Subject: Cordless robotic pool cleaner

Hello,

We make skimmers, poles and chargers for pool builders, on our own moulding, pressing and assembly lines. Customers now ask us for a cordless robotic pool cleaner that scrubs the floor, walls and waterline of private pools. We plan 30,000 a year. Processes and suppliers are yours to choose.

It should handle pools of up to 120 m² and 3 m deep, in chlorinated water and full sun. It travels at 8 m/min or more, moves at least 10 m³/h with clean filters, and holds at least 3 litres of leaves and sand. The owner empties it at the poolside without tools and without turning it over.

One charge must give 3 hours in an economy mode. At full power it may draw 65 W. It charges within 4 hours from our present charger: 25.2 V, 1.5 A, two pins, M20 x 1.5 collar.

For our carton and for carrying, keep it within 400 x 400 mm, 280 mm high and 9 kg dry. People lift it out full of water, by hand or with our pole hook, which takes a bar up to 20 mm wide. Allow 160 N for that.

Sealing is IP68 at 3 m. A 5.6 mm test finger must not reach the pump's moving parts. We want to leak-test everything electrical as one unit before it meets the rest, and dealers must be able to change worn scrubbing and running parts without opening it.

Regards,
Product management, pool equipment

---

**What the pool asks for**

Three cases set the loads. At 3 m depth the water presses on everything dry with 0.3 bar. At the pool's edge the machine hangs from its handle with 160 N. On a wall, the grip of the tracks has to carry whatever the machine still weighs in water. That last case makes buoyancy a design quantity, as important as torque.

**Tracks and a pump that pushes down**

Four driven wheels would touch a wall on four short lines and need a drive train to the second axle. A toothed track on each side lies flat over the 194 mm between the axles and drives the rear wheel itself, so two motors propel and steer. The tracks are TPU, 34.5 mm wide. The wheels stretch them by 0.6%, so no tensioner is needed.

The pump throws its water out of the top, so its reaction presses the robot to the surface. At 10 m³/h, averaged over the whole 58 mm mouth, the jet runs at 1.04 m/s and gives 2.78 kg/s x 1.04 = 2.9 N. Suction under the skirt must add the rest.

**Basket behind, electrics in front**

A basket above the electrics would be the shortest layout, but the pump's dome, which reaches 178 mm above the floor, stands in the middle of that space, and the dirty water would have to be led round the box. So the basket stands behind the box. A tray from below would mean turning the robot over. Instead a lid opens 105°, leans past upright and stays there while the basket lifts out.

Water enters a 140 x 22 mm slot in the floor, lifts a silicone flap and leaves through woven mesh and pleated fleece. The room inside is about 236 x 98 x 173 mm less the inlet chimney, or 3.7 litres.

**One dry box**

Separately sealed motors and battery would each need an enclosure and a wet cable entry. One box of glass-filled PBT holds the battery, both gear motors, the pump motor and the main electronics. It can be tested alone, as the customer wants. Water pressure pushes its cover onto the gasket, which is squeezed from 3 to 2.4 mm by 18 screws. Each of the three shafts passes two lip seals.

The pump motor hangs in a dome of the cover. At 75% efficiency it sheds about 13 W. Two aluminium spreaders, each with a 57 x 42 mm leg, pass this through 3.45 mm of PBT (0.3 W/m K) at about 2.4 K/W, a rise of some 31 K across the wall.

**Energy**

The charger fixes six lithium-ion cells in series. Six 18650 cells of 3.5 Ah hold 76 Wh, which is 2.5 hours at 30 W: too short. Twelve 2.3 Ah cells, two in parallel, hold 12 x 3.6 x 2.3 = 99 Wh. At 70% speed the pump's 53 W falls to 0.7³ x 53 = 18 W. With 12 W for the drives and electronics, the pack lasts 3.3 hours, or 1.5 hours at 65 W.

**Drive and brush**

At the pack's nominal 21.6 V, a gear motor straight on the wheel would run at 67.5 rpm and 31 m/min, too fast for a scrubber. A 17-tooth pinion on a 46-tooth hub gear brings the wheel to 25 rpm, and the controller holds it to 20, as far as load and voltage allow. The track advances 465 mm a turn, so the robot travels at 9.3 m/min.

Each 0.4 N m motor gives 0.4 x 46/17 x 0.9 = 0.97 N m at the wheel, or 13 N at the track. If the brush takes an estimated 0.2 N m of the motor's torque, about 6.6 N a side remains, against about 5 N of weight in water for the whole robot.

At stall, 0.96 N m on the pinion's 12.75 mm pitch radius makes a tooth load of 80 N. It overhangs the outer bearing by 23 mm, with 12 mm between bearings, so that bearing sees 230 N. A 6800 takes roughly 600 N static. An Oldham coupling keeps this load off the motor.

An idler turns the brush at 54 rpm. Its tips sweep back at 12.2 m/min, faster than the floor passes, and carry dirt toward the inlet.

**Pump**

The 64 mm impeller has 32 mm pitch. At 2,700 rpm its ideal advance is 1.44 m/s over 3,084 mm², or 16.0 m³/h, so 10 m³/h asks for 63% of that. A 40 W brushless motor drives it. The grille's gaps above narrow to 5.2 mm or less, and those between the intake bars to 5.3 mm.

**Weight in water**

Without help the robot would weigh about 0.9 kg in the pool. A closed-cell foam block fills the hood and brings this to an estimated 0.4 to 0.55 kg. Two stainless plates low in the chassis keep it upright.

**Lifting**

The handle is a bow at the nose, so the robot hangs tail down and empties through two flaps there. The bow bends with 160 x 104/4 = 4,160 N mm, about 7 MPa in its 18 x 15 mm channel. The load passes through the shell into the chassis. Sockets over four bosses share the shear with the screws, and each rear shell screw sees about 160 x 95/194/2 = 39 N of tension.

**Materials and processes**

At 30,000 a year, tools for moulding pay for most shapes, and draft is 0.6° almost everywhere. The sunlit body panels are ASA, the chassis ABS, and wheels and gears acetal. Slides form the chassis's axles and side openings. Flat metal parts, motor brackets and spreaders are stamped. Output shafts are turned from 316 and ground where bearings and seals run. Idler pins are cold headed and coupling hubs sintered. Seals, gaskets, insulating film and mesh are die-cut or moulded.

Motors, cells, bearings, shaft seals, charging socket, sonar, water sensor, feed-through and screws are bought.

**Leads**

Socket and button stand on hollow towers of the cover, so their leads stay dry. Only the sonar's lead crosses water, and enters through a potted feed-through. Leads to the main board end in keyed plugs, with loops that let the cover lift before they are unplugged.

**Assembly and service**

Pack, water sensor, motors and main board go into the box. The sonar is wired in through the cover, which then closes the box for the leak test, with the sonar on its lead. Impeller and outlet follow. The unit drops into cradles in the chassis, is screwed from below, and takes its pinions from outside. The brushes' inner ends hang from one bracket screwed on from below, and their outer ends run on gears pushed in through the side walls. The sonar is laid into the nose. Shell, handle and float follow, then wheels, tracks and side covers, then basket, lid and hood.

For a new brush, the wheel caps, side covers, tracks, drive wheels, roller gears and the brushes' bracket come off. The box stays shut.

**Check against the brief**

- Size: met, 360 mm wide, 358 mm long over the stretched tracks, 247 mm high, against 400 x 400 x 280.
- Dry mass: met, 8 kg against 9.
- Speed: not shown, to be tested under load. The controller aims at 9.3 m/min. At the end of a charge, at 18 V, gear motors for 60 rpm at 24 V would give only 7.7 m/min; these, for 75 rpm, can still give 7.7 x 75/60 = 9.6, load left out. If 75 rpm is the speed without load, the brush's 0.2 of 0.72 N m at stall leaves 9.6 x (1 - 0.2/0.72) = 6.9, under 8; then the gear motors must be faster.
- Pool of 120 m²: 9.3 m/min x 180 min x 0.248 m of brush sweeps 415 m², 3.5 times the floor. Real coverage is to be tested.
- Dirt: met, 3.7 litres against 3, emptied from above without tools.
- Flow of 10 m³/h: to be tested, and it falls as the fleece clogs.
- Three hours and 65 W: not shown, to be tested. They take 90 of the 99 Wh and 53 + 12 = 65 W, both on an estimated 12 W for drives and electronics. This has to be measured, and the controller must slow the pump to stay within 65 W.
- Charging: 4.6 Ah at 1.5 A is 3.1 hours plus the taper, about 3.5. To be tested against 4. The socket fits the charger's collar.
- Lifting at 160 N: hanging tail down, the bow holds with 7 MPa against some 40 for ASA, and the shell's screws with 39 N on 85 mm² of ABS thread, 0.5 MPa against some 20; the whole path, and a lift with the robot level, are to be tested. The bar is 18 mm wide and fits the hook.
- Test finger: the gaps narrow to 5.3 mm or less, against 5.6. If the intake bars stood free at their tops, two neighbours would let the finger in once they gave 0.3 mm between them. So the outlet's lower rim holds each top in a pocket, with 0.1 mm of play a side, which opens a gap to about 5.5 mm. Whether a pushed finger stays out is to be tested.
- IP68 at 3 m: to be tested, with a leak test on each unit.
- Separate leak test: met. The sonar lies outside the box and is potted by itself, but it is wired to the box beforehand and goes through the leak test on its lead.
- Service with the box shut: met for brushes, tracks, wheels and gears.
- Chlorinated water and full sun: not shown. ASA suits the sun and 316 the chlorine, but grades of acetal, TPU and TPE have to be chosen by ageing them in both.
- Walls and waterline: to be tested. This is the largest risk, since grip depends on suction. Even at a friction of 1, 5 N of weight needs 5 N of pressure, and the jet gives 2.9. The suction has to be worked out; if it falls short, skirt or float must change.
- Volume: the chosen processes suit 30,000 a year. Not costed.

Three weak spots stay open. The lip seals wear, and changing them or the battery is workshop work; if their life on soft 316 proves short, the shafts need harder tracks. Water past the pump's pair drips on the lithium pack, whose straps no switch makes dead. So the pack, with its leads soldered on, must be dipped in soft silicone, which covers all its live metal and which a venting cell can burst. This coat isn't in the model yet; whether it is watertight is to be tested. A water sensor lies on the floor of the box by the rear wall, where water gathers both on the level and on a climb. It is 0.8 mm thick, so about 12 ml reach it on the level. Once wet, it makes the protection board cut off charge and discharge until a workshop resets it. A relief valve, itself tight at 3 m, must let gas out. The wheels run acetal on acetal, which relies on water and low speed; if they wear fast, the bushes need another plastic. The latch spring is 304, less resistant to chlorine than the 316 around it, and must change to 316.

**Gas from the battery**

The relief valve is missed: the model that follows doesn't have it. How much gas a venting cell gives, how fast, and what pressure box and cover stand have to be worked out first, since they set the valve's bore and opening pressure. It must also stay shut when the sun warms the air in the box. A trial with a cell that vents in the closed box has to confirm the choice. The valve stops the release, because people could be hurt.

design.py (build123d, millimetres) builds the pieces and their assembly, and ends with product, the parts list, where each made piece names the folder of its shop programs. Its other words: bodies: what moves as one, the first standing still; joins: how the copies of a body hold; joints: a tree, each at 0 in the pose drawn; stops: copies that meet at the end of a range; couples: gears, screws, belts and cables; rolls: how it runs on the floor; springs: their two ends; cables: drawn only; order: each copy with the way it comes from, and how far; show: about six seconds of the product at work; along: threaded on before the wire is fixed; limbs: a latch, tab or flap that bends as part of its piece; yearly: how many are made in a year; spec: the ratings, loads, sizes and flows of such a product; drives: what moves each axis. Part 1 of 4:

FILE: design.py
"""CF 350 AKU cordless pool cleaner. x to the right, y forward, z up; the origin lies on the floor between the axles."""

import functools
import math

from build123d import *


SIDES = (-1, 1)
WALL = 3
TUB_WALL, SHELL_WALL = 3.5, 3.5  # of the chassis, and of shell, lid and hood
DRAFT = 0.6
LEAN = math.tan(math.radians(DRAFT))
X, Y, Z = Vector(1, 0, 0), Vector(0, 1, 0), Vector(0, 0, 1)

# Thread-forming screws: size, pilot hole, clearance hole, boss
SMALL, SMALL_PILOT, SMALL_CLEAR, SMALL_BOSS = 2.9, 2.3, 3.2, 6.4
SCREW, PILOT, CLEAR, BOSS = 3.5, 2.8, 3.9, 7.4
LARGE, LARGE_PILOT, LARGE_CLEAR, LARGE_BOSS = 4.2, 3.4, 4.6, 9
HARD_SMALL_PILOT, HARD_PILOT = 2.5, 3  # in glass-filled plastic
WELL = 8  # bore of a well that sinks a screw's head
WELL_FLOOR = 2.5

# Tracks and wheels
AXLE_Y = 97
AXLE_Z = 81
TRACK_X, TRACK_W = 145.5, 34.5
RIB_H, BELT = 5.5, 4.5
BELT_R = AXLE_Z - RIB_H - BELT  # inside of the belt, as moulded
WHEEL_R = BELT_R + 0.8  # stretches the belt by 0.6%, and gives the notches the pitch of its lugs
RIBS_ROUND, RIBS_STRAIGHT = 36, 15
RIB_PHASE = 0.25  # of a pitch; the two tracks lie opposite ways round
LUG_H, LUG_ROOT, LUG_TIP = 3.5, 5.5, 3
WHEEL_X, WHEEL_W, WHEEL_FLANGE = 146, 30, 3
WEB_Z, RIM_R = 9, WHEEL_R - 4.1
NOTCH_R = WHEEL_R - LUG_H - 0.7  # floor of the notches
BACKING_R, WHEEL_CAP_R = NOTCH_R - 2, WHEEL_R - 0.4
JOURNAL_D, JOURNAL_L, SPIGOT_KEY, SPIGOT_R = 34, 22, 3.4, 14.5
AXLE_RIB_X, AXLE_RIB_PITCH = 126, 8  # three ribs behind each axle
DISC_D = 43
CAP_SCREWS, CAP_SCREW_R, CAP_SINK = 3, 54, 4
COVER_SCREW_Z, COVER_BOSS_L, COVER_X, COVER_DEPTH = (64, 98), 12, 179, 24
COVER_ARCH_R, COVER_ARCH_DROP, COVER_RIBS, COVER_RIB_PITCH = 52, 75, 8, 9  # the sunk panel of a side cover

# Gears
MODULE, HUB_TEETH, SMALL_TEETH, GEAR_W, BACKLASH = 1.5, 46, 17, 8, 0.3
GEAR_X, PINION_X = 146.4, 145.6  # inboard faces: of the roller's gear, and of pinion and idler
ROLLER_GEAR_W = 7  # narrower than the others, since it floats with the roller beside the wheel's web
MESH = MODULE * (HUB_TEETH + SMALL_TEETH) / 2
GEAR_JOURNAL, BUSH_BORE, BUSH_OD, BUSH_L = 13.7, 14, 16, 12
PIN_D, PIN_L, PIN_HEAD, PIN_SOCKET, PIN_THREAD, PIN_PITCH, PIN_THREAD_L = 8, 7.8, (12, 1.4), (4, 3), 5, 0.8, 12
IDLER_WASHER = (5.3, 15, 1)
PINION = (AXLE_Y - MESH - 0.25, AXLE_Z)  # the track draws the wheel that much toward it, within the play of bush and keys
ROLLER_R, ROLLER_REACH, BITE = 36, 52.4, 1.2
ROLLER_Z = ROLLER_R - BITE - (WHEEL_R - BELT_R)  # the fins bite that far into the floor on which the stretched tracks stand
ROLLER_WAY = -math.asin((AXLE_Z - ROLLER_Z) / ROLLER_REACH)
IDLER_WAY = ROLLER_WAY - math.acos((MESH**2 + ROLLER_REACH**2 - (MODULE * SMALL_TEETH) ** 2) / (2 * MESH * ROLLER_REACH))
ROLLER = (AXLE_Y + ROLLER_REACH * math.cos(ROLLER_WAY), ROLLER_Z)
IDLER = (AXLE_Y + MESH * math.cos(IDLER_WAY), AXLE_Z + MESH * math.sin(IDLER_WAY))

# Roller
CORE_X, CORE_D, CORE_BORE, CORE_FLANGE, CORE_THRUST = 6, 44, 39.8, 2, 0.6
RINGS, RING_W, FINS, KEYS = 4, 31, 8, 4
CORE_L = RINGS * RING_W + CORE_FLANGE
HEX_AF, HEX_L = 11, 14
STUB_D, STUB_L = 10, 16
FLOOD_HOLES, FLOOD_D, FLOOD_R = 4, 6, 14.4  # in both ends of a core, so that it holds no air
HANGER_SCREWS, HANGER_TAB_Y, HANGER_TAB_L = [(s * 9, 161.5) for s in SIDES], 127, 8

# Chassis
HALF_W = 144
TAIL_R, BAND_R, BAND_X = 70.5, 73.5, 131
FLOOR_Z = AXLE_Z - BAND_R
STEP_Y = -92  # where the floor drops below the tail
TAIL_Z = 83  # seam across the tail
SEAM_Z, SEAM_STEP = 104, (-152, -140)  # seam of the sides and nose
NOSE_Y, ARCH_R = 167, 38.5
ROOF_Z = ROLLER_Z + ARCH_R
CHEEK = 3.8  # of the side walls beside the roller, at axle height
SHELL_SCREWS = [(s * 136, y) for s in SIDES for y in (-118, 76)]
INLET_Y, INLET_L, INLET_W, INLET_Z = -74, 140, 22, 34
DRAIN_X, DRAIN_W, DRAIN_TOP, DRAIN_SILL, DRAIN_Y = 62.5, 95.4, 60.8, 39.4, -150.7
FLAP_W, FLAP_H, FLAP_PIN, FLAP_OPEN = 92, 27, 3, 45
FLAP_RIBS, FLAP_RIB_W = 6, 8.6
FLAP_AT = (DRAIN_Y - 2.2, DRAIN_TOP - 1.9)
FLAP_PEGS = [(x, -11) for x in (-33.4, 0, 33.4)]
TAIL_ROLLER, TAIL_ROLLER_D, TAIL_ROLLER_W, TAIL_PIN = (-161.4, 65.8), 13, 8.4, 2.5
KEEPER_Y, KEEPER_SCREWS = -153.8, [(-119, -152.6), (0, -146.4), (119, -152.6)]
SKIRT_PITCH, SKIRT_W, SKIRT_Y, SKIRT_FOOT, SKIRT_HOLES = 77, 74.5, -102, 2, 19
STRIP_Z, SKIRT_COLLAR = AXLE_Z - TAIL_R - 0.85 * SKIRT_FOOT, 5.6  # the strip squeezes the skirt's foot until it lands on collars
SKIRT_SCREWS = [(k * SKIRT_PITCH + s * SKIRT_HOLES, SKIRT_Y) for k in (-1, 0, 1) for s in SIDES]
STRIP = (228, 12, 1)
BALLAST, BALLAST_AT, BALLAST_HOLES, BALLAST_HOLE = (90, 40, 5), (58, -32), 28, 6.8
BALLAST_PINS = [(s * BALLAST_AT[0] + k * BALLAST_HOLES, BALLAST_AT[1]) for s in SIDES for k in SIDES]
SONAR_D, SONAR_LEAD = 16, 3.5

# Shell, lid and hood. Rows: height, half width, tail, nose, corner across, corner along, bow of tail and nose
SHELL_ROWS = [(81, 180, -167.5, 168, 35, 64, 0), (109, 177, -166, 166.5, 35, 64, 0.5), (137, 172, -162, 160.5, 35, 64, 1.2), (165, 166, -155.5, 147, 36, 62, 2), (192, 157, -148, 129, 35, 52, 2.5)]
FENDER_PLAN = [(140, -162), (148, -149.5), (160, -128), (168, -106), (170.3, -80), (170.3, 70), (166, 102), (155, 127), (140, 150)]
SHELL_X, FENDER_R, FENDER_T = 143, 88.5, 3.5
# The blend from fender to shell, round each wheel. Rows: degrees from the top, x at its tip, x at its root, rise
TAIL_BLEND = [(0, 169, 159.4, 11), (12, 164.5, 154.5, 10), (24, 156.5, 146.5, 7), (36, 147, 140, 1.5)]
NOSE_BLEND = [(0, 166.5, 156, 10), (12, 160, 147.5, 8), (24, 150.5, 142, 2)]
SIDE_BLEND = (0, 169.7, 159.5, 11)
DECK_Z = 192
LID_ROWS = [(DECK_Z, 155, -147.6, 128, 35, 51, 2.5), (208.4, 151, -141, 120, 35, 50, 2.5), (218.5, 141.5, -124, 105, 35, 46, 2.5)]
CROWN_ROWS = [LID_ROWS[-1], (224.3, 128, -107, 98, 36, 44, 2.5), (228.3, 105, -80, 89, 36, 42, 2), (230, 68, -46, 80, 30, 34, 1.5)]
OPENING_X, OPENING_Y = 127, (-139.5, -11.6)
SPLIT_Y, SPLIT_GAP, BULKHEAD = -9, 1.2, 3.2
WINDOW_W, WINDOW_TOP, WINDOW_SILL, STRIKE_Z = 64, 205.5, 188, 183.6
HINGE, HINGE_X, HINGE_PIN, LID_OPEN = (28, 216), 118, 5, 105
VENT_AT, VENT_D = (-90, -114), 4  # lets the air out from under the lid
ARM_R, ARM_DEPTH, ARM_T, ARM_SPOKE = 39.5, 9, 6, 293
ARM_PLATE_Z, ARM_HEEL_Y, ARM_SCREW_Y, ARM_SCREW_X = 208, -13.5, -36, 9
ARM_SCREWS = [(s * HINGE_X + k * ARM_SCREW_X, ARM_SCREW_Y) for s in SIDES for k in SIDES]
LATCH_AT, LATCH_PIN, LATCH_PUSH, LATCH_TAIL = (-136.5, 203.5), 3, 12, 22
LATCH_SEAT_Z, LATCH_KEEPER_T = LATCH_AT[1] - LATCH_PIN / 2 - 0.1, 1.5
LATCH_SCREWS, SPRING_Y = [(s * 41, -122) for s in SIDES], -121.5
SPRING_D, SPRING_WIRE, SPRING_L, SPRING_FREE = 8, 0.8, 10.2, 14.2
SPRING_PILOT = 4.6
SPRING_Z = LATCH_SEAT_Z + 2.5
HOOD_SCREWS = [(s * x, y) for s in SIDES for x, y in ((64, 21), (108, 84))]
HANDLE_X, HANDLE_W, HANDLE_H, HANDLE_Y, HANDLE_SCREW_Y = 52, 18, 15, 173, (95, 113)
FLOAT_X, FLOAT_Y, FLOAT_PLAY, FLOAT_GAP = 101, (-7, 105), 0.8, 0.5  # half width, ends, play round it and under the hood

# Pump and the fittings on top
PUMP_Y = 40
DUCT_Z, DUCT_BORE, COLLAR_D, COLLAR_TOP_D, COLLAR_Z, COLLAR_TOP = 196, 66, 73, 64, 230, 241.5
POST_R, INTAKE_R = 42, 47.2  # posts of the outlet, and the way round them through deck and float
GRILLE_RINGS, GUARD_BARS = (9, 16, 23), 28  # over and under the impeller; neither lets a 5.6 mm finger through
TENON_R, TENON, TENON_PLAY = 35.2, (1.4, 1.8), 0.1  # on top of each guard bar, held in the outlet's rim
IMPELLER_Z, IMPELLER_D, HUB_D, HUB_H, BLADES, BLADE_PITCH, BLADE_SWEEP, BLADE_T = 199, 64, 13, 12, 4, 32, 78, 2.2
BLADE_EDGE = 0.8  # a blade thins to this at its leading and its trailing edge
PORT_AT, PORT_TOP, PORT_THREAD, PORT_BORE = (-99, 48), 239, 20, 14
THREAD_PITCH, COLLAR_L, SOCKET_L, CAP_THREAD_L = 1.5, 10, 10, 8.6
CAP_CORE = PORT_THREAD - THREAD_PITCH
CAP_D, CAP_H, CAP_FLUTES, KNOB_D, KNOB_H = 24.5, 13.6, 12, 7, 3.4
KNOB_NECK_D, KNOB_NECK_H = 5.2, 1.5  # under the tether's loop
TETHER_D, TETHER_HOLE, TETHER_AT = 1.2, 2.4, (PORT_AT[0] - 19, PORT_AT[1])
BUTTON_AT, BUTTON_TOP, BUTTON_D, BUTTON_BOARD_D, BUTTON_FLAT, NECK_D, NECK_L = (97, 52), 222, 26.6, 19, 8.3, 24.6, 5

# Sealed unit
BOX_X, BOX_Y, BOX_Z, BOX_TOP, BOX_WALL, BOX_CORNER = 114, (-2, 128), 14, 112, 4, 12
SUMP_Y, SHELF_Z = 77.8, 81
FLANGE_OUT, FLANGE_T, GROOVE_AT, GROOVE_W, GROOVE_H = 6, 4.4, 1.5, 3.6, 2.4
GASKET_W, GASKET_H = 2.4, 3
BOX_SCREW_OUT = 7.5
BOX_SCREWS = [(x, y) for x in (-100, -60, -20, 20, 60, 100) for y in (BOX_Y[0] - BOX_SCREW_OUT, BOX_Y[1] + BOX_SCREW_OUT)]
BOX_SCREWS += [(s * (BOX_X + BOX_SCREW_OUT), y) for s in SIDES for y in (20, 72, 110)]
BOX_MOUNTS = [(s * 103, y) for s in SIDES for y in (12, 66)]
DOWELS, DOWEL_D = [(s * (BOX_X + BOX_SCREW_OUT), 91) for s in SIDES], 3.5
SNOUT_D, SNOUT_X, CRADLE_FLARE = 26, 144.5, 1
KEEL_Y, KEEL_D = 20, 7
COVER_T, DOME_W, DOME_ROOM, DOME_TOP = 4, 74, 67.1, 177.5
PAN_X, PAN_Y, PAN_TOP, GLAND_AT, GLAND_L = 106, (68, 126), 128, (45, 108), (9, 21)
SHAFT_D, SEAL_OD, SEAL_W = 8, 20, 5
BEARING_X, BEARING_BORE, BEARING_OD, BEARING_W = (112, 124), 10, 19, 5  # two 6800 bearings a side
SEAL_X = BEARING_X[1] + BEARING_W + 0.3
MOTOR_X, MOTOR_OFF, MOTOR_RING, MOTOR_BOSS, MOTOR_SHAFT = 80, 7, 31, 12, 6
MOTOR_PLUG_L, MOTOR_PLUG_DROP = 64.3, 4.5  # the mouth of a gear motor's socket: behind its face, and under its shaft
COUPLING_X, COUPLING_D, COUPLING_L, LUGS_L, TANG_W = MOTOR_X + 9, 14, 12.2, 3.8, 4
SLIDER_X, SLIDER_L = COUPLING_X + COUPLING_L + 0.5, 10
SHAFT_X, SHAFT_END, SHAFT_COLLAR, SHAFT_FLATS, SHAFT_FLAT_X, SHAFT_TAP_L = 107.5, 149.5, 12.4, 6, 140.3, 8
PINION_FLOOR = 2
BRACKET_T, BRACKET_W, BRACKET_Z, BRACKET_TOP, BRACKET_FOOT, BRACKET_HOLES = 2, 42, 26, 108, 19, (11.5, 14)
PUMP_FLANGE_Z, PUMP_FLANGE, PUMP_FLANGE_T, PUMP_HOLES, PUMP_PILOT, PUMP_D, PUMP_L = 162, 57, 4, 47.14, 25, 52, 52
SPREADER_Z, SPREADER_T, SPREADER_TOE, SPREADER_L = PUMP_FLANGE_Z - PUMP_FLANGE_T, 1.5, 19, 42
SPREADER_X = DOME_ROOM / 2 - (SPREADER_Z - BOX_TOP + 1) * LEAN
CELL_D, CELL_L, CELL_PITCH, COLUMNS, ROWS = 18.4, 65, 19.8, 6, 2
PACK_Y, PACK_Z, HOLDER_L, EAR_X, EAR_Z = 38, 39.4, 7, 65.5, 26
HOLDER = (COLUMNS * CELL_PITCH + 1.6, ROWS * CELL_PITCH + 1.6)
STRAP_W, STRAP_T = 8, 0.2
BOARD_T = 1.6
GUARD_BOARD, GUARD_LIFT = (100, CELL_L - 2 * HOLDER_L + 5.6), 1.2
INSULATOR = (112, CELL_L - 2 * HOLDER_L - 0.4, 0.5)
MAIN_BOARD, MAIN_BOARD_AT, MAIN_BOARD_HOLES = (180, 44), (0, 100, 93), [(x, s * 17) for x in (-85, 85) for s in SIDES] + [(-45, -17), (45, -17)]
SOCKETS = {"battery": (0, -15.5), "pack data": (11.5, -16), "left motor": (-28, -16), "right motor": (28, -16), "pump": (0, 16.5), "pump sensors": (21, 17),
           "charger": (-70, -15), "button": (72, -15), "sonar": (36, 4)}
TAP_PADS, GUARD_OUT, GUARD_DATA = [(-44, -20), (-39.6, 20), (-19.8, -20), (0, 20), (19.8, -20), (39.6, 20), (44, -20)], [(-3, 8), (3, 8)], (8, 18)
POWER_HOLE, TAP_HOLE = 2.15, 0.85
WATER_SENSOR, WATER_SENSOR_AT, GUARD_WATER = (18, 10, 0.8), (83, 8.5, BOX_Z + BOX_WALL), (45, -12)

# Basket
BASKET_Y, BASKET_Z, BASKET_L, BASKET_W, BASKET_H, BASKET_WALL = -76, 20, 242, 104, 175, 2
CHIMNEY_H, CHIMNEY_PEGS = 52, [(x, 13) for x in (-54, -18, 18, 54)]
PANEL_Z, PANEL, PANEL_T, PANEL_RIM = 85, (204, 132), 8.4, 2.2
SILL_Z = PANEL_Z - PANEL[1] / 2 - PANEL_RIM
TAB_X, TAB_W, TAB_T, LOOP_H = 68, 36, 2.4, 6
WIPER, WIPER_FRAME, WIPER_SEAT = (158, 40, 1.5), (162, 44, 2.8), 0.5
PLEATS, PLEAT_H, PLEAT_T = 17, 5.4, 0.5
MESH_T, MESH_SIZE = 0.3, (202, 130)
INLET_FLAP = (146, 36, 2)
GRIP_X, GRIP_H = 52, 26
HOOK_L, HOOK_W, HOOK_T, HOOK_GAP, BARB_W, BARB_H = 26, 44, 2.2, 0.3, 19, 2.4
PEG_D, STAKE_D, STAKE_H = 3.5, 6, 1


def rod(at, d, length, way=Z):
    return Solid.make_cylinder(d / 2, length, Plane(at, z_dir=way))


def peg(at, d, length, way=Z):
    """A boss or core pin with draft: it starts at `at`, and is d across at its tip."""
    return Solid.make_cone(d / 2 + length * LEAN, d / 2, length, Plane(at, z_dir=way))


def pilot_hole(at, d, depth, way=Z):
    """A cored hole for a thread-forming screw, d across at half its depth."""
    return peg(at, d - depth * LEAN, depth, way)


def stud(at, length, way, staked):
    """A stud through a sheet that thick: with its heat-staked head, or as moulded."""
    if staked:
        return rod(at, PEG_D, length, way).fuse(rod(Vector(at) + way * length, STAKE_D, STAKE_H, way))
    return peg(at, PEG_D - 0.1, length + STAKE_H * (STAKE_D / PEG_D) ** 2, way)


def slab(xs, ys, zs):
    low = [min(pair) for pair in (xs, ys, zs)]
    return Solid.make_box(*(abs(b - a) for a, b in (xs, ys, zs)), Plane(low))


def span(middle, size):
    return middle - size / 2, middle + size / 2


def pad(us, vs, root, tip, r=0, way=Z):
    """A block with draft, us by vs at its root, that narrows to its tip. Along Z, us and vs are x and y; along X, y and z; along Y, x and z."""
    u, v = (Y, Z) if way == X else (X, Z) if way == Y else (X, Y)
    plane = Plane(u * (sum(us) / 2) + v * (sum(vs) / 2) + way * root, x_dir=u, z_dir=way * math.copysign(1, tip - root))
    face = Face.make_rect(abs(us[1] - us[0]), abs(vs[1] - vs[0]), plane)
    block = Solid.extrude(face.fillet_2d(r, face.vertices()) if r else face, way * (tip - root))
    return block.draft([f for f in block.faces() if abs(f.normal_at().dot(way)) < 0.5], plane, DRAFT)


def across(points, xs):
    """A prism across the robot, from its side view (y, z)."""
    return Solid.extrude(Face(Wire.make_polygon([(xs[0], y, z) for y, z in points])), X * (xs[1] - xs[0]))


def along(points, ys):
    """A prism along the robot, from its end view (x, z)."""
    return Solid.extrude(Face(Wire.make_polygon([(x, ys[0], z) for x, z in points])), Y * (ys[1] - ys[0]))


def turned(points):
    """A solid of revolution about Z, from its half section (r, z)."""
    return Solid.revolve(Face(Wire.make_polygon([(r, 0, z) for r, z in points])), 360, Axis.Z)


def ring_of(r, count, start=0, about=(0, 0)):
    angles = [math.radians(start + k * 360 / count) for k in range(count)]
    return [(about[0] + r * math.cos(a), about[1] + r * math.sin(a)) for a in angles]


OUTLET_POSTS = ring_of(POST_R, 4, 45, (0, PUMP_Y))


# ---------------------------------------------------------------- Shell, lid and hood


def plan(z, half, tail, nose, corner_x, corner_y, bow):
    """The body's outline at one height: bowed tail and nose, straight sides, and corners that sweep out to them."""
    x = half - corner_x
    edges = []
    for end, inward in ((tail, 1), (nose, -1)):
        edges.append(Edge.make_bezier((-x, end + inward * bow, z), (0, end - inward * bow, z), (x, end + inward * bow, z)))
        for s in SIDES:
            knee = (s * (x + 0.42 * corner_x), end + inward * bow * (1 + 0.84 * corner_x / x), z)
            edges.append(Edge.make_bezier((s * x, end + inward * bow, z), knee, (s * half, end + inward * 0.6 * corner_y, z), (s * half, end + inward * corner_y, z)))
    sides = [Edge.make_line((s * half, tail + corner_y, z), (s * half, nose - corner_y, z)) for s in SIDES]
    return Wire([edges[0], edges[2], sides[1], edges[5], edges[3], edges[4], sides[0], edges[1]])


def inset(row, by, drop=0, nose=1):
    z, half, tail, front, corner_x, corner_y, bow = row
    return (z - drop, half - by, tail + by, front - by * nose, corner_x - by, corner_y - by, bow)


def hull(rows, ruled=False):
    return Solid.make_loft([plan(*row) for row in rows], ruled)


@functools.cache
def shell_room(wall):
    """The inside of the shell. Its wall grows across the nose, which leans most."""
    return hull([inset(row, wall, 2 if k == 0 else 0, 1 + 0.05 * k) for k, row in enumerate(SHELL_ROWS)]) & slab((-200, 200), (-200, 200), (0, DECK_Z - wall))


@functools.cache
def dome(wall=0):
    """Lid and hood as one body; with a wall, the room under them."""
    lower = [inset(row, wall * by, wall * drop) for row, (by, drop) in zip(LID_ROWS, ((1.15, 0.3), (0.9, 0.55), (0.45, 0.88)))]
    crown = [lower[-1], *(inset(row, wall * by, wall * drop) for row, (by, drop) in zip(CROWN_ROWS[1:], ((0.3, 0.95), (0.1, 1), (0, 1))))]
    return hull(lower, True).fuse(hull(crown))


def stadium(r, xs):
    """What lies within r of the line between the axles."""
    with BuildPart() as body:
        with BuildSketch(Plane.YZ.offset(min(xs))):
            with Locations((0, AXLE_Z)):
                SlotCenterToCenter(2 * AXLE_Y, 2 * r)
        extrude(amount=abs(xs[1] - xs[0]))
    return body.part


def outboard(s, x, lean):
    """All that lies outboard of a side wall's face, which is at x at axle height."""
    return along([(s * (x - lean * AXLE_Z), 0), (s * 260, 0), (s * 260, 260), (s * (x + lean * (260 - AXLE_Z)), 260)], (-260, 260))


def wheel_arch(s, r=FENDER_R):
    return stadium(r, (s * 100, s * 250)) & outboard(s, SHELL_X, LEAN)


def fender(s):
    """The flared lip over a track."""
    outlines = []
    for z, less in ((125, -0.8), (180, 0.3)):
        tail, nose = ([(s * (x - less), y, z) for x, y in FENDER_PLAN if y * way > 0] for way in SIDES)
        curves = [Edge.make_spline(tail, [(s * 0.55, 0.83, 0), Y]), Edge.make_line(tail[-1], nose[0]), Edge.make_spline(nose, [Y, (-s * 0.58, 0.81, 0)]), Edge.make_line(nose[-1], tail[0])]
        outlines.append(Wire(curves))
    return Solid.make_loft(outlines, True) & wheel_arch(s, FENDER_R + FENDER_T)


def fender_blend(s, wall=0):
    """The hollow flare between a fender and the shell's side; with a wall, the room under its straight part."""
    stations = [(-AXLE_Y, -angle, *rest) for angle, *rest in reversed(TAIL_BLEND)] + [(k * AXLE_Y / 5, *SIDE_BLEND) for k in range(-4, 5)] + [(AXLE_Y, *row) for row in NOSE_BLEND]
    top, sections = FENDER_R + FENDER_T, []
    for y, angle, tip, root, rise in stations:
        if wall and angle:
            continue
        curve = [(tip - 0.3 * wall, top - 0.3 - wall), (0.55 * root + 0.45 * tip - 0.7 * wall, top + 0.15 * rise - 0.8 * wall), (root - 1.1 * wall, top + rise - 0.3 * wall)]
        back = [curve[-1], (curve[-1][0] - 1.5, curve[-1][1]), (curve[-1][0] - 1.5, top - 2 - wall), (curve[0][0], top - 2 - wall), curve[0]]
        curve, back = ([(s * x, 0, r) for x, r in points] for points in (curve, back))
        sections.append(Pos(0, y, AXLE_Z) * Rot(X=-angle) * Wire([Edge.make_bezier(*curve), *Wire.make_polygon(back, close=False).edges()]))
    return Solid.make_loft(sections)


def under_seam():
    """All that lies below the seam between chassis and shell."""
    return across([(-260, -60), (260, -60), (260, SEAM_Z), (SEAM_STEP[1], SEAM_Z), (SEAM_STEP[0], TAIL_Z), (-260, TAIL_Z)], (-260, 260))


def latch_window(grow=0):
    """The finger window across lid and shell, with its bevelled border."""
    middle, height = (WINDOW_TOP + WINDOW_SILL) / 2, WINDOW_TOP - WINDOW_SILL
    with BuildPart() as window:
        for y, more, low in ((-152, 4.2, 4.6), (-143, 0.6, 0.6), (OPENING_Y[0] + 3, 0, 0)):
            with BuildSketch(Plane.XZ.offset(-y)):
                with Locations((0, middle + (more - low) / 2)):
                    RectangleRounded(WINDOW_W + 1.3 * more + grow, height + more + low + grow, 3.5 + more)
        loft(ruled=True)
    return window.part


def make_shell():
    top, tail = DECK_Z, -AXLE_Y - TAIL_R
    with BuildPart() as room:
        add(shell_room(SHELL_WALL))
        add([fender_blend(s, SHELL_WALL) for s in SIDES])
        add([outboard(s, SHELL_X - 1.9, -LEAN) - outboard(s, SHELL_X, LEAN) for s in SIDES], mode=Mode.SUBTRACT)  # side walls behind the tracks
        add(pad(span(0, WINDOW_W + 8), (-160, OPENING_Y[0]), top, STRIKE_Z), mode=Mode.SUBTRACT)  # sill of the window, and the latch's strike
        for x, y in SHELL_SCREWS:
            add(peg((x, y, top), WELL + 3.6, top - SEAM_Z, -Z), mode=Mode.SUBTRACT)
            add(pad((x, math.copysign(SHELL_X + 0.4, x)), span(y, 9), top, SEAM_Z), mode=Mode.SUBTRACT)
        add([peg((x, y, top), BOSS, 14, -Z) for x, y in HOOD_SCREWS], mode=Mode.SUBTRACT)
        add([peg((s * HANDLE_X, y, top), LARGE_BOSS, 15, -Z) for s in SIDES for y in HANDLE_SCREW_Y], mode=Mode.SUBTRACT)
    with BuildPart() as shell:
        add(hull(SHELL_ROWS))
        add([fender(s) for s in SIDES])
        add([fender_blend(s) for s in SIDES])
        add([wheel_arch(s) for s in SIDES], mode=Mode.SUBTRACT)
        add(room.part, mode=Mode.SUBTRACT)
        for s in SIDES:  # the ends of the tail's bands, each with two ribs
            add(pad((s * BAND_X, s * (HALF_W - 0.2)), (-AXLE_Y - BAND_R, tail + 1.5), TAIL_Z, TAIL_Z + 4))
            for x in (BAND_X + 1.2, HALF_W - 2.8):
                rib = across([(-AXLE_Y - BAND_R + 0.3, TAIL_Z + 3), (tail + 1.5, TAIL_Z + 3), (tail + 1.5, TAIL_Z + 13.5), (tail - 0.8, TAIL_Z + 13.5)], span(s * x, 3))
                add(rib & pad(span(s * x, 1.9), (-180, -160), TAIL_Z, TAIL_Z + 14))
        add(under_seam(), mode=Mode.SUBTRACT)
        add(along([(-14, TAIL_Z), (-11, TAIL_Z - 3), (11, TAIL_Z - 3), (14, TAIL_Z), (14, TAIL_Z + 2), (-14, TAIL_Z + 2)], (tail - 2, tail - 0.1)))  # tab over the seam
        add(slab(span(0, 28), (tail - 1, tail + 1), (TAIL_Z, TAIL_Z + 2)))
        add(pad(span(0, 2 * BAND_X - 3), (tail + 1.5, tail + 8), TAIL_Z - 1, TAIL_Z + 2.4), mode=Mode.SUBTRACT)  # rebate for the chassis's lip
        add(latch_window(), mode=Mode.SUBTRACT)
        add(pad(span(0, 23), (-150, OPENING_Y[0] + 1), top + 1, WINDOW_SILL - 2), mode=Mode.SUBTRACT)
        add(rod((0, NOSE_Y - 8, SEAM_Z), SONAR_D, 12, Y), mode=Mode.SUBTRACT)
        add(shell_pilots())
        add(across([(OPENING_Y[0], STRIKE_Z), (OPENING_Y[0] - 3, STRIKE_Z + 0.4), (OPENING_Y[0] - 3, STRIKE_Z - 1)], span(0, 23)), mode=Mode.SUBTRACT)  # the barb bears on the strike's edge
        add(deck_openings(), mode=Mode.SUBTRACT)
        add(bulkhead())
        for s in SIDES:
            for x in span(s * HINGE_X, ARM_T + 4.6):  # cradles of the lid's hinge
                add(pad(span(x, 4), span(HINGE[0], 13), top - 1, HINGE[1] + 1))
                add([rod((x - 3, *HINGE), HINGE_PIN + 0.3, 6, X), slab(span(x, 6), span(HINGE[0], HINGE_PIN + 0.3), (HINGE[1], HINGE[1] + 5))], mode=Mode.SUBTRACT)
        for x, y in SHELL_SCREWS:
            add([peg((x, y, top + 1), WELL, top + 1 - SEAM_Z - WELL_FLOOR, -Z), rod((x, y, SEAM_Z - 1), CLEAR, 5)], mode=Mode.SUBTRACT)
        add([pilot_hole((x, y, top), PILOT, 12, -Z) for x, y in HOOD_SCREWS], mode=Mode.SUBTRACT)
        add([pilot_hole((s * HANDLE_X, y, top), LARGE_PILOT, 13, -Z) for s in SIDES for y in HANDLE_SCREW_Y], mode=Mode.SUBTRACT)
    return shell.part


def shell_pilots():
    """Sockets that slip over the chassis's four bosses, and tongues that shut its cradles over the snouts of the box."""
    with BuildPart() as pilots:
        for x, y in SHELL_SCREWS:
            add(Pos(x, y, SEAM_Z) * turned([(BOSS / 2 + 0.2, 0), (BOSS / 2 + 0.25, -1.8), (BOSS / 2 + 0.9, -2.5), (WELL / 2 + 1.6, -2.5), (WELL / 2 + 1.7, 0)]))
        add(slab(span(0, 2 * SHELL_SCREWS[-1][0] + 6), (-200, 200), (0, SEAM_Z)), mode=Mode.INTERSECT)
        for s in SIDES:
            xs = (s * (SHELL_X - 1.9), s * SHELL_X)
            add((cradle(0, xs) & slab(xs, (0, 100), (PINION[1] + SNOUT_D / 4, SEAM_Z))) - rod((0, *PINION), SNOUT_D + 1, 200, X * s))
    return pilots.part


def deck_openings():
    """The basket's well, and the ways through the deck for pump, towers and hinge arms."""
    with BuildPart() as openings:
        with BuildSketch(Plane.XY.offset(DECK_Z - SHELL_WALL - 0.5)):
            with Locations((0, sum(OPENING_Y) / 2)):
                Rectangle(2 * OPENING_X, OPENING_Y[1] - OPENING_Y[0])
            fillet(vertices().group_by(Axis.Y)[0], 18)
            with Locations((0, PUMP_Y)):
                Circle(INTAKE_R)
            with Locations(PORT_AT):
                Circle(PORT_THREAD / 2 + 2.5)
            with Locations(BUTTON_AT):
                Circle(BUTTON_D / 2 + 2.9)
            with Locations([(s * HINGE_X, HINGE[0] - 9) for s in SIDES]):
                Rectangle(ARM_T + 0.8, 70)
        extrude(amount=SHELL_WALL + 1)
    return openings.part


def bulkhead():
    """Under the split: it keeps the pump from drawing water past the filter, and carries the lid."""
    with BuildPart() as wall:
        add(pad((-160, 160), (OPENING_Y[1], OPENING_Y[1] + BULKHEAD), DECK_Z, 232))
        add([pad(span(s * HINGE_X, 13), span(SPLIT_Y, 10), 240, DECK_Z - 1) for s in SIDES], mode=Mode.SUBTRACT)
        add(dome(SHELL_WALL + 0.25), mode=Mode.INTERSECT)
    return wall.part


def make_lid():
    inner = dome(SHELL_WALL / 2)
    y, z = LATCH_AT
    stop = z + LATCH_TAIL * math.sin(math.radians(LATCH_PUSH)) + (SPRING_Z - z) * math.cos(math.radians(LATCH_PUSH))
    with BuildPart() as fittings:
        add([peg((*at, COLLAR_Z), SMALL_BOSS, COLLAR_Z - ARM_PLATE_Z, -Z) for at in ARM_SCREWS])
        for x, boss in ARM_SCREWS:  # a rib through each boss; the heel of the arm's plate bears on its front end
            rib = across([(ARM_HEEL_Y + 1, ARM_PLATE_Z), (boss - 5, ARM_PLATE_Z), (boss - 53, COLLAR_Z), (ARM_HEEL_Y + 1, COLLAR_Z)], span(x, 4))
            add(rib & pad(span(x, 2.4), (boss - 60, ARM_HEEL_Y + 0.2), COLLAR_Z, ARM_PLATE_Z))
        add([peg((*at, COLLAR_Z), SMALL_BOSS, COLLAR_Z - LATCH_SEAT_Z, -Z) for at in LATCH_SCREWS])
        add([pad(span(s * (WINDOW_W / 2 + 3.6), 2.8), (-150, y + 5), 222, LATCH_SEAT_Z) for s in SIDES])  # cheeks of the latch's pivot
        add([pad(span(s * (WINDOW_W / 2 + 2.4), 2.6), (-150, OPENING_Y[0] - 0.2), 212, DECK_Z + 0.2) for s in SIDES])  # shut the window's sides
        add(peg((0, SPRING_Y, 225), SPRING_D + 0.6, 225 - SPRING_Z - SPRING_L, -Z))
        add(peg((0, SPRING_Y, 220), SPRING_PILOT, 222.4 - SPRING_Z - SPRING_L, -Z))
        add(pad(span(0, 20), span(y + LATCH_TAIL - 0.6, 2.4), 228, stop))  # the latch's stop
        add([pad(span(x, 1.8), (-100, SPLIT_Y - 6), 236, 222) for x in (-80, 80)])  # stiffening ribs
        add(inner, mode=Mode.INTERSECT)
    with BuildPart() as lid:
        add(dome())
        add(dome(SHELL_WALL), mode=Mode.SUBTRACT)
        add(fittings.part)
        add(peg((0, SPRING_Y, SPRING_Z), SPRING_D + 0.6, SPRING_L) - rod((0, SPRING_Y, SPRING_Z), SPRING_PILOT + 0.4, SPRING_L), mode=Mode.SUBTRACT)  # the spring's seat
        add(slab((-200, 200), (SPLIT_Y - SPLIT_GAP, 200), (150, 260)), mode=Mode.SUBTRACT)
        add([latch_window(), rod((*VENT_AT, DECK_Z), VENT_D, 50)], mode=Mode.SUBTRACT)
        add([rod((-40, y, z), LATCH_PIN + 0.2, 80, X), slab(span(0, 80), span(y, LATCH_PIN + 0.2), (z - 4, z))], mode=Mode.SUBTRACT)
        add([pilot_hole((x, y, ARM_PLATE_Z), SMALL_PILOT, 13.6 if abs(x) > HINGE_X else 17) for x, y in ARM_SCREWS], mode=Mode.SUBTRACT)  # cored up to the skin
        add([pilot_hole((*at, LATCH_SEAT_Z), SMALL_PILOT, 13) for at in LATCH_SCREWS], mode=Mode.SUBTRACT)
    return lid.part


def make_hood():
    """The fixed front half of the top."""
    open_spoke = math.radians(ARM_SPOKE - LID_OPEN - 180)
    stop = HINGE[1] - (HINGE[0] - SPLIT_Y - 2.4) * math.tan(open_spoke) + ARM_DEPTH / 2 / math.cos(open_spoke)
    with BuildPart() as fittings:
        add([peg((x, y, 240), WELL + 3.6, 240 - DECK_Z, -Z) for x, y in HOOD_SCREWS])
        for s in SIDES:
            add([pad(span(x, 2.4), span(HINGE[0], 12), 235, HINGE[1] + HINGE_PIN / 2 + 0.2) for x in span(s * HINGE_X, ARM_T + 4.6)])  # keep the hinge pins down
            add(pad(span(s * HINGE_X, 12), (SPLIT_Y - 1, SPLIT_Y + 2.6), 236, stop))  # the lid's stop
        add(dome(SHELL_WALL / 2).fuse(*[rod((x, y, DECK_Z), WELL + 6, 3) for x, y in HOOD_SCREWS]), mode=Mode.INTERSECT)
    with BuildPart() as hood:
        add(dome())
        add(dome(SHELL_WALL), mode=Mode.SUBTRACT)
        add(fittings.part)
        add(slab((-200, 200), (-200, SPLIT_Y), (150, 260)), mode=Mode.SUBTRACT)
        add([peg((0, PUMP_Y, 240), COLLAR_D + 0.8, 20, -Z), peg((*PORT_AT, 240), CAP_D + 1, 18, -Z), peg((*BUTTON_AT, 240), NECK_D + 5.6, 20, -Z)], mode=Mode.SUBTRACT)
        add(peg((*TETHER_AT, 240), TETHER_HOLE, 20, -Z), mode=Mode.SUBTRACT)
        add([pad(span(s * HANDLE_X, HANDLE_W + 1), (HANDLE_SCREW_Y[0], 140), DECK_Z - 1, DECK_Z + HANDLE_H + 0.4) for s in SIDES], mode=Mode.SUBTRACT)
        for x, y in HOOD_SCREWS:
            add([peg((x, y, 240), WELL, 240 - DECK_Z - WELL_FLOOR, -Z), rod((x, y, DECK_Z - 1), CLEAR, 5)], mode=Mode.SUBTRACT)
    return hood.part


def handle_plan(less):
    with BuildSketch() as outline:
        with BuildLine():
            FilletPolyline((-HANDLE_X, HANDLE_SCREW_Y[0]), (-HANDLE_X, HANDLE_Y - HANDLE_W / 2), (HANDLE_X, HANDLE_Y - HANDLE_W / 2), (HANDLE_X, HANDLE_SCREW_Y[0]), radius=22)
            offset(amount=HANDLE_W / 2 - less)
        make_face()
    return outline.sketch


def make_handle():
    """The bow at the nose, for the hand and the pole's hook."""
    screws = [(s * HANDLE_X, y) for s in SIDES for y in HANDLE_SCREW_Y]
    with BuildPart() as handle:
        extrude(handle_plan(0), HANDLE_H, dir=Z, taper=1)
        fillet(faces().sort_by(Axis.Z)[-1].edges(), 3)
        extrude(handle_plan(WALL), HANDLE_H - WALL, dir=Z, taper=1, mode=Mode.SUBTRACT)
        add([peg((x, y, HANDLE_H - 1), 13.4, HANDLE_H - 1, -Z) for x, y in screws])
        add([pad(span(x, 2), span(HANDLE_Y - HANDLE_W / 2, HANDLE_W - 3), HANDLE_H - 1, 1) for x in (-24, 0, 24)])
        add([pad(span(s * HANDLE_X, HANDLE_W - 3), span(134, 2), HANDLE_H - 1, 1) for s in SIDES])
        for x, y in screws:
            add([peg((x, y, HANDLE_H + 1), 9, HANDLE_H + 1 - WALL, -Z), rod((x, y, -1), LARGE_CLEAR, 5)], mode=Mode.SUBTRACT)
    return handle.part


def make_hinge_arm():
    """A swan neck of I section about the hinge pin, with the plate that is screwed under the lid."""
    plate_y, heel, plate_z = ARM_SCREW_Y - HINGE[0], ARM_HEEL_Y - HINGE[0], ARM_PLATE_Z - HINGE[1]
    toe, pin, reach = plate_y - 5.5, ARM_T / 2 + 4.5, 2 * ARM_R
    with BuildSketch() as neck:
        Circle(ARM_R + ARM_DEPTH)
        Polygon((toe, plate_z), (toe, plate_z - WALL), (heel, plate_z - 10), (heel, plate_z), align=None)  # gusset under the plate
        Circle(ARM_R, mode=Mode.SUBTRACT)
        Polygon((0, plate_z), (-reach, plate_z), (-reach, -reach), (reach / math.tan(math.radians(360 - ARM_SPOKE)), -reach), (0, 0), align=None, mode=Mode.INTERSECT)
        with Locations(Rot(Z=ARM_SPOKE) * Pos((ARM_R + ARM_DEPTH / 2) / 2, 0)):
            SlotCenterToCenter(ARM_R + ARM_DEPTH / 2, ARM_DEPTH)
        fillet(vertices().sort_by_distance(ring_of(ARM_R, 1, ARM_SPOKE - 5)[0])[0], 2.8)
    with BuildSketch() as pocket:
        add(neck.sketch)
        offset(amount=-2)
        Circle(ARM_DEPTH / 2, mode=Mode.SUBTRACT)
    with BuildPart() as arm:
        extrude(Plane.YZ * neck.sketch, ARM_T / 2, both=True)
        for s in SIDES:
            extrude(Plane.YZ.offset(s * WALL / 2) * pocket.sketch, ARM_T, dir=X * s, mode=Mode.SUBTRACT)
            add(pad((toe, heel), (plate_z - WALL - 0.07, plate_z + 0.3), 0, s * (ARM_SCREW_X + 4.5), way=X))
        add(slab((-20, 20), (-80, -30), (plate_z, 0)), mode=Mode.SUBTRACT)
        add(rod((-pin, 0, 0), HINGE_PIN, 2 * pin, X))
        add([peg((s * pin, 0, 0), 2, pin - 0.7, X * -s) for s in SIDES], mode=Mode.SUBTRACT)
        add([rod((s * ARM_SCREW_X, plate_y, plate_z + 1), SMALL_CLEAR, 6, -Z) for s in SIDES], mode=Mode.SUBTRACT)
    return arm.part


def make_latch():
    """The paddle in the window, about its pivot. Its tongue hooks under the shell's strike."""
    sill, strike = WINDOW_SILL - LATCH_AT[1], STRIKE_Z - LATCH_AT[1] - 0.35
    seat, face = LATCH_SEAT_Z - LATCH_AT[1], -1.7
    barb = OPENING_Y[0] - LATCH_AT[0] - 2
    with BuildPart() as latch:
        add(across([(face, 0.8), (face + 0.9, 2), (1.7, 2), (1.4, sill - 2), (face - 1, sill - 2), (face - 1, sill - 0.6), (face, sill - 0.4)], span(0, 80)) & pad(span(0, WINDOW_W + 1), (-5, 5), 2, sill - 2))
        add(across([(face, sill), (1.3, sill), (1.1, strike - 4), (face, strike - 4), (barb, strike - 0.8), (barb, strike), (face, strike)], span(0, 20)))
        add(rod((-WINDOW_W / 2 - 5, 0, 0), LATCH_PIN, WINDOW_W + 10, X))
        add(pad(span(0, WINDOW_W - 6), (-3.4, -1.6), face + 0.5, face - 1.8, way=Y))  # finger ridge
        add(slab(span(0, 20), (0, LATCH_TAIL), (seat, SPRING_Z - LATCH_AT[1])))
        add(peg((0, SPRING_Y - LATCH_AT[0], 0), SPRING_PILOT, 3.3))
    return latch.part


def make_latch_keeper():
    """Keeps the latch's pins in the lid, and is the rest of its tail."""
    (x, y), back = LATCH_SCREWS[1], LATCH_AT[0] - 3
    with BuildPart() as keeper:
        with BuildSketch():
            with Locations((0, (back + y + 8) / 2)):
                RectangleRounded(2 * x + 10, y + 8 - back, 2)
            with Locations((0, back)):
                RectangleRounded(WINDOW_W + 3, 22, 2, mode=Mode.SUBTRACT)
            with Locations(LATCH_SCREWS):
                Circle(SMALL_CLEAR / 2, mode=Mode.SUBTRACT)
        extrude(amount=LATCH_KEEPER_T)
    return keeper.part


def make_latch_spring():
    with BuildPart() as spring:
        add(rod((0, 0, 0), SPRING_D, SPRING_L))
        add(rod((0, 0, 0), SPRING_D - 2 * SPRING_WIRE, SPRING_L), mode=Mode.SUBTRACT)
    return spring.part


def make_float():
    """Closed-cell foam that fills the hood, so that the robot is light enough in water to climb a wall. The handle's legs and two of the hood's wells locate it."""
    first, second = HANDLE_SCREW_Y
    with BuildPart() as block:
        with BuildSketch(Plane.XY.offset(DECK_Z)):
            with Locations((0, sum(FLOAT_Y) / 2)):
                Rectangle(2 * FLOAT_X, FLOAT_Y[1] - FLOAT_Y[0])
            with Locations((0, PUMP_Y)):
                Circle(INTAKE_R, mode=Mode.SUBTRACT)
                Rectangle(COLLAR_D, 2 * INTAKE_R, align=(Align.CENTER, Align.MAX), mode=Mode.SUBTRACT)
            for at, d in ((PORT_AT, CAP_D), (BUTTON_AT, NECK_D + 4.4)):
                with Locations(at):
                    Circle(d / 2 + FLOAT_PLAY, mode=Mode.SUBTRACT)
            with Locations([(s * HANDLE_X, second) for s in SIDES]):
                SlotCenterToCenter(2 * (second - first), HANDLE_W + 2 * FLOAT_PLAY, rotation=90, mode=Mode.SUBTRACT)
            fillet([v for v in vertices() if abs(v.X) > FLOAT_X - 0.1 or not FLOAT_Y[0] + 0.1 < v.Y < FLOAT_Y[1] - 0.1], 3)
            with Locations(HOOD_SCREWS):
                Circle((WELL + 3.6) / 2 + FLOAT_PLAY, mode=Mode.SUBTRACT)
        extrude(amount=COLLAR_Z - DECK_Z, taper=1)
        add(dome(SHELL_WALL + FLOAT_GAP), mode=Mode.INTERSECT)
    return block.part


# ---------------------------------------------------------------- Chassis


def tail_drum(r, xs):
    return rod((min(xs), -AXLE_Y, AXLE_Z), 2 * r, abs(xs[1] - xs[0]), X)


def roller_tunnel(more):
    """The arch over the roller, open to the floor and to the front."""
    y, z = ROLLER
    r = ARCH_R + more
    with BuildPart() as tunnel:
        with BuildSketch(Plane.YZ):
            with BuildLine():
                Polyline((y, z + r), (260, z + r), (260, -60), (y - r - 95 * LEAN, -60), (y - r, z))
                RadiusArc((y - r, z), (y, z + r), r)
            make_face()
        extrude(amount=200, both=True)
    return tunnel.part


def tub_room(wall):
    """The inside of the chassis, for a wall of that thickness."""
    floor = FLOOR_Z + wall
    with BuildPart() as room:
        add(tail_drum(TAIL_R - wall, (-200, 200)))
        add([tail_drum(BAND_R - wall, (s * (BAND_X + wall), s * 200)) for s in SIDES])
        add(across([(-AXLE_Y, floor + BAND_R - TAIL_R), (STEP_Y + wall, floor + BAND_R - TAIL_R), (STEP_Y + wall + 1, floor), (NOSE_Y - wall - 1.2, floor), (NOSE_Y - wall + 0.2, 130), (-AXLE_Y, 130)], (-200, 200)))
        add([slab((s * (BAND_X + wall), s * 200), (-AXLE_Y, 0), (floor, 60)) for s in SIDES])
        add(slab((-200, 200), (-AXLE_Y - TAIL_R + wall, 0), (AXLE_Z, 160)))
        add(roller_tunnel(wall), mode=Mode.SUBTRACT)
        add([outboard(s, HALF_W - 0.9 * wall, LEAN) for s in SIDES], mode=Mode.SUBTRACT)
    return room.part


def drain_pocket(s):
    return across([(-175, 20), (DRAIN_Y + (DRAIN_TOP - 20) * LEAN, 20), (DRAIN_Y, DRAIN_TOP), (-175, DRAIN_TOP)], (-200, 200)) & pad(span(s * DRAIN_X, DRAIN_W + 0.6), (-180, -140), 20, DRAIN_TOP)


def niche(x, y):
    """The hollow of a pilaster in the side wall."""
    hollow = pad(span(y, 8), (FLOOR_Z + TUB_WALL, SEAM_Z - 15), math.copysign(HALF_W + 1, x), x - math.copysign(3.5, x), way=X)
    return hollow & stadium(BAND_R - TUB_WALL + 0.3, (-200, 200))


def cradle(play, xs):
    """The notch in a side wall into which a snout of the box drops. It sets the pinion's distance from the axle; the box's feet set its height."""
    (y, z), r = PINION, SNOUT_D / 2 + play
    with BuildPart() as notch:
        with BuildSketch(Plane.YZ.offset(min(xs))):
            with BuildLine():
                Polyline((y - r, z - 0.3), (y - r - CRADLE_FLARE, SEAM_Z + 1), (y + r + CRADLE_FLARE, SEAM_Z + 1), (y + r, z - 0.3))
                ThreePointArc((y + r, z - 0.3), (y, z - 0.3 - r), (y - r, z - 0.3))
            make_face()
        extrude(amount=abs(xs[1] - xs[0]), dir=X)
    return notch.part


def wall_openings(s):
    """The cradle of the box, and the holes for the roller's bush and the idler's pin."""
    wall = s * HALF_W
    return [cradle(0.2, (wall, wall - s * 5)), rod((wall, *ROLLER), BUSH_OD, 5, X * -s), rod((wall, *IDLER), PIN_THREAD + 0.1, 5, X * -s)]

def make_chassis():
    floor, tail = FLOOR_Z + TUB_WALL, -AXLE_Y - TAIL_R
    roller_y, roller_z = TAIL_ROLLER
    with BuildPart() as inside:  # what stands in the tub
        add(pad(span(0, INLET_L + 5.4), span(INLET_Y, INLET_W + 5.4), floor - 1, INLET_Z, 6))
        chamfer(faces().sort_by(Axis.Z)[-1].edges(), 1.2)
        for x, y in SHELL_SCREWS:
            add([pad((x - math.copysign(7, x), math.copysign(HALF_W + 5, x)), span(y, 14.6), 0, SEAM_Z - 12), peg((x, y, SEAM_Z - 13), BOSS, 13)])
        add([peg((x, y, floor - 1), WELL + 4, BOX_Z - floor + 1) for x, y in BOX_MOUNTS])
        add(pad(span(0, KEEL_D + 5), span(KEEL_Y, KEEL_D + 10), floor - 1, BOX_Z - 0.4, 2) - pad(span(0, KEEL_D + 0.3), span(KEEL_Y, KEEL_D + 5), BOX_Z, floor))  # slot for the box's keel
        add([peg((x, y, ROOF_Z + 1), SMALL_BOSS, 9) for x, y in HANGER_SCREWS])
        add([peg((x, y, floor - 1), BALLAST_HOLE - 0.6, BALLAST[2] + 0.9) for x, y in BALLAST_PINS])
        add([peg((x, y, floor), SMALL_BOSS, BASKET_Z - 0.5 - floor) for x, y in SKIRT_SCREWS])
        add([peg((x, y, 25), SMALL_BOSS, DRAIN_TOP - 25) for x, y in KEEPER_SCREWS])
        for s in SIDES:
            add(pad(span(s * DRAIN_X, DRAIN_W + 8.6), (-175, DRAIN_Y + 2.8), 25, DRAIN_TOP))  # seat and cheeks of a drain flap
            add(pad(span(s * (TAIL_ROLLER_W / 2 + 2.6), 3.4), (-175, roller_y + 4.5), 40, roller_z + TAIL_PIN / 2 + 0.2))
            add(pad(span(s * 108, 2.4), (-116, -30), floor - 1, BASKET_Z))  # the basket stands on these, between the guides
            for y in (axle + k * AXLE_RIB_PITCH for axle in (-AXLE_Y, AXLE_Y) for k in (-1, 0, 1)):  # ribs that take the axles' bending down to the floor
                add(pad((s * (AXLE_RIB_X - 1), s * 150), span(y, 3.8), 0, SEAM_Z - 2))
            for y in (-AXLE_Y, -52):
                guide = along([(s * 120.4, 0), (s * 150, 0), (s * 150, 64), (s * 126, 64), (s * 121, 56)], span(y, 5))
                add(guide & pad((s * 110, s * 160), span(y, 2.8), 0, 64))
        add(tub_room(TUB_WALL / 2), mode=Mode.INTERSECT)
    with BuildPart() as chassis:
        add(stadium(BAND_R, (-HALF_W, HALF_W)))
        add(slab((-HALF_W, HALF_W), (0, 200), (AXLE_Z - 16, SEAM_Z)))
        add(across([(NOSE_Y - SEAM_Z * LEAN, 0), (220, 0), (220, 200), (NOSE_Y + (200 - SEAM_Z) * LEAN, 200)], (-200, 200)), mode=Mode.SUBTRACT)
        add(under_seam(), mode=Mode.INTERSECT)
        recess = across([(-200, 0), (STEP_Y + 3.5, 0), (STEP_Y, AXLE_Z - TAIL_R), (-AXLE_Y, AXLE_Z - TAIL_R), (-AXLE_Y, TAIL_Z), (-200, TAIL_Z)], (-BAND_X, BAND_X))
        land = across([(SKIRT_Y - 7, AXLE_Z - TAIL_R), (-AXLE_Y, AXLE_Z - TAIL_R), (-AXLE_Y, 14), (SKIRT_Y - 7.5, 14)], span(0, STRIP[0] + 4))
        add(recess - tail_drum(TAIL_R, (-200, 200)) - land, mode=Mode.SUBTRACT)  # the tail lies back between its two bands
        add(roller_tunnel(0).cut(*[outboard(s, HALF_W - CHEEK, -LEAN) for s in SIDES]), mode=Mode.SUBTRACT)
        add(tub_room(TUB_WALL), mode=Mode.SUBTRACT)
        add(inside.part)
        add([peg((x, y, AXLE_Z - TAIL_R + 1), SKIRT_COLLAR, AXLE_Z - TAIL_R + 1 - STRIP_Z, -Z) for x, y in SKIRT_SCREWS])
        add(pad(span(0, 2 * BAND_X - 4), (tail + 1.7, tail + TUB_WALL), TAIL_Z, TAIL_Z + 2.2))  # lip inside the shell
        add(pad(span(0, INLET_L + 0.4), span(INLET_Y, INLET_W + 0.4), FLOOR_Z - 1, INLET_Z + 1, 3.5), mode=Mode.SUBTRACT)
        for s in SIDES:
            add(drain_pocket(s), mode=Mode.SUBTRACT)
            add(pad(span(s * DRAIN_X, FLAP_W - 8), (DRAIN_Y - 2, DRAIN_Y + 4), DRAIN_TOP + 1, DRAIN_SILL), mode=Mode.SUBTRACT)
            xs = span(s * DRAIN_X, FLAP_W + 8.5)
            add([rod((xs[0], *FLAP_AT), FLAP_PIN + 0.3, xs[1] - xs[0], X), slab(xs, span(FLAP_AT[0], FLAP_PIN + 0.3), (FLAP_AT[1], DRAIN_TOP + 1))], mode=Mode.SUBTRACT)
        add(tail_roller_window(), mode=Mode.SUBTRACT)
        add(slab((-9, 9), (roller_y - TAIL_PIN / 2 - 0.15, roller_y + 6), (roller_z - TAIL_PIN / 2 - 0.15, roller_z + 4)), mode=Mode.SUBTRACT)  # ledges for the roller's pins
        add(rod((0, NOSE_Y - 8, SEAM_Z), SONAR_D, 12, Y), mode=Mode.SUBTRACT)
        for s in SIDES:  # axles, bosses and openings of one side
            wall, out = s * HALF_W, X * s
            for y in (-AXLE_Y, AXLE_Y):
                tip = s * (HALF_W + JOURNAL_L - 0.2)
                add([peg((wall, y, AXLE_Z), LARGE_BOSS, JOURNAL_L - 0.2, out), pad(span(y, 2 * SPIGOT_R), span(AXLE_Z, SPIGOT_KEY), wall, tip, 0.6, X), pad(span(y, SPIGOT_KEY), span(AXLE_Z, 2 * SPIGOT_R), wall, tip, 0.6, X)])
                add(pilot_hole((tip, y, AXLE_Z), LARGE_PILOT, JOURNAL_L, -out), mode=Mode.SUBTRACT)
            add([peg((wall, 0, z), BOSS, COVER_BOSS_L, out) for z in COVER_SCREW_Z])
            add([pilot_hole((wall + s * COVER_BOSS_L, 0, z), PILOT, COVER_BOSS_L, -out) for z in COVER_SCREW_Z], mode=Mode.SUBTRACT)
            add(wall_openings(s), mode=Mode.SUBTRACT)
        for x, y in SHELL_SCREWS:
            add([niche(x, y), pilot_hole((x, y, SEAM_Z), PILOT, 12, -Z)], mode=Mode.SUBTRACT)
        for x, y in BOX_MOUNTS:
            add([peg((x, y, FLOOR_Z - 1), WELL - 0.4, BOX_Z - WELL_FLOOR - FLOOR_Z + 1), rod((x, y, FLOOR_Z), CLEAR, 8)], mode=Mode.SUBTRACT)
        add([pilot_hole((x, y, floor + BALLAST[2]), SMALL_PILOT, 6.4, -Z) for x, y in BALLAST_PINS], mode=Mode.SUBTRACT)
        add([pilot_hole((x, y, FLOOR_Z), SMALL_PILOT, 10.4) for x, y in SKIRT_SCREWS], mode=Mode.SUBTRACT)
        add([pilot_hole((x, y, DRAIN_TOP), SMALL_PILOT, 20 if x == 0 else 13, -Z) for x, y in KEEPER_SCREWS], mode=Mode.SUBTRACT)
        add([pilot_hole((x, y, ROOF_Z), SMALL_PILOT, 8) for x, y in HANGER_SCREWS], mode=Mode.SUBTRACT)
        add(slab(span(0, WALL + 0.3), span(HANGER_TAB_Y, HANGER_TAB_L + 0.4), (ROOF_Z - 1, ROOF_Z + 5)), mode=Mode.SUBTRACT)
    return chassis.part


def tail_roller_window():
    y, z = TAIL_ROLLER
    with BuildPart() as window:
        add(pad(span(0, TAIL_ROLLER_W + 2), span(z, TAIL_ROLLER_D + 1.2), y - 9, y + 2.5, 2, Y))
        add(pad(span(0, TAIL_ROLLER_W + 4), span(z, 3), y - 9, y - 3, way=Y))
    return window.part


def make_drain_flap(staked=True):
    """About its pivot: a plate with six hollow ribs, two cross bars, and a top bar that stops it when open."""
    pitch = (FLAP_W - FLAP_RIB_W) / (FLAP_RIBS - 1)
    ribs = [(k - (FLAP_RIBS - 1) / 2) * pitch for k in range(FLAP_RIBS)]
    stop = (DRAIN_TOP - FLAP_AT[1]) / math.sin(math.radians(FLAP_OPEN)) + 0.9
    crest = [(0, -7), (-6.5, -9.5), (-2.6, -23), (-1.8, -FLAP_H), (0, -FLAP_H)]
    with BuildPart() as flap:
        add(slab(span(0, FLAP_W), (-1, 1), (-FLAP_H, 0)))
        add(rod((-FLAP_W / 2 - 4, 0, 0), FLAP_PIN, FLAP_W + 8, X))
        add(slab(span(0, 64), (-stop, 0), (-2.4, -0.9)))
        add([across(crest, span(x, 12)) & pad(span(x, FLAP_RIB_W), (-30, 0), 0, -8, way=Y) for x in ribs])
        add(across(crest, span(0, FLAP_W)) & slab((-60, 60), (-9, 0), (-FLAP_H, -23)))
        add([pad(span(0, FLAP_W - 4), span(z, 1.2), 0, -depth, way=Y) for z, depth in ((-9.9, 5.6), (-15.6, 3.8))])
        add([across([(2, -9.2), (-4.4, -10.8), (-1.4, -21), (2, -21.4)], span(x, 12)) & pad(span(x, FLAP_RIB_W - 3.6), (-30, 0), 2, -8, way=Y) for x in ribs], mode=Mode.SUBTRACT)
        add([stud((x, 1, z), 1, Y, staked) for x, z in FLAP_PEGS])
    return flap.part


def make_flap_seal():
    """The rubber sheet behind a drain flap."""
    with BuildPart() as seal:
        with BuildSketch():
            with Locations((0, -13.5)):
                RectangleRounded(FLAP_W - 1, 21, 1.5)
            with Locations(FLAP_PEGS):
                Circle(PEG_D / 2 + 0.08, mode=Mode.SUBTRACT)
        extrude(amount=1)
    return seal.part


def make_tail_roller():
    with BuildPart() as roller:
        Cylinder(TAIL_ROLLER_D / 2, TAIL_ROLLER_W)
        fillet(edges().filter_by(GeomType.CIRCLE), 1.6)
        add([Rot(X=turn) * turned([(2, 0.9), (4, 0.9), (4.2, 5), (1.9, 5)]) for turn in (0, 180)], mode=Mode.SUBTRACT)
        add(rod((0, 0, -TAIL_ROLLER_W / 2 - 0.4), 3.8, TAIL_ROLLER_W + 0.8))
        Cylinder(TAIL_PIN / 2, 17)
    return roller.part
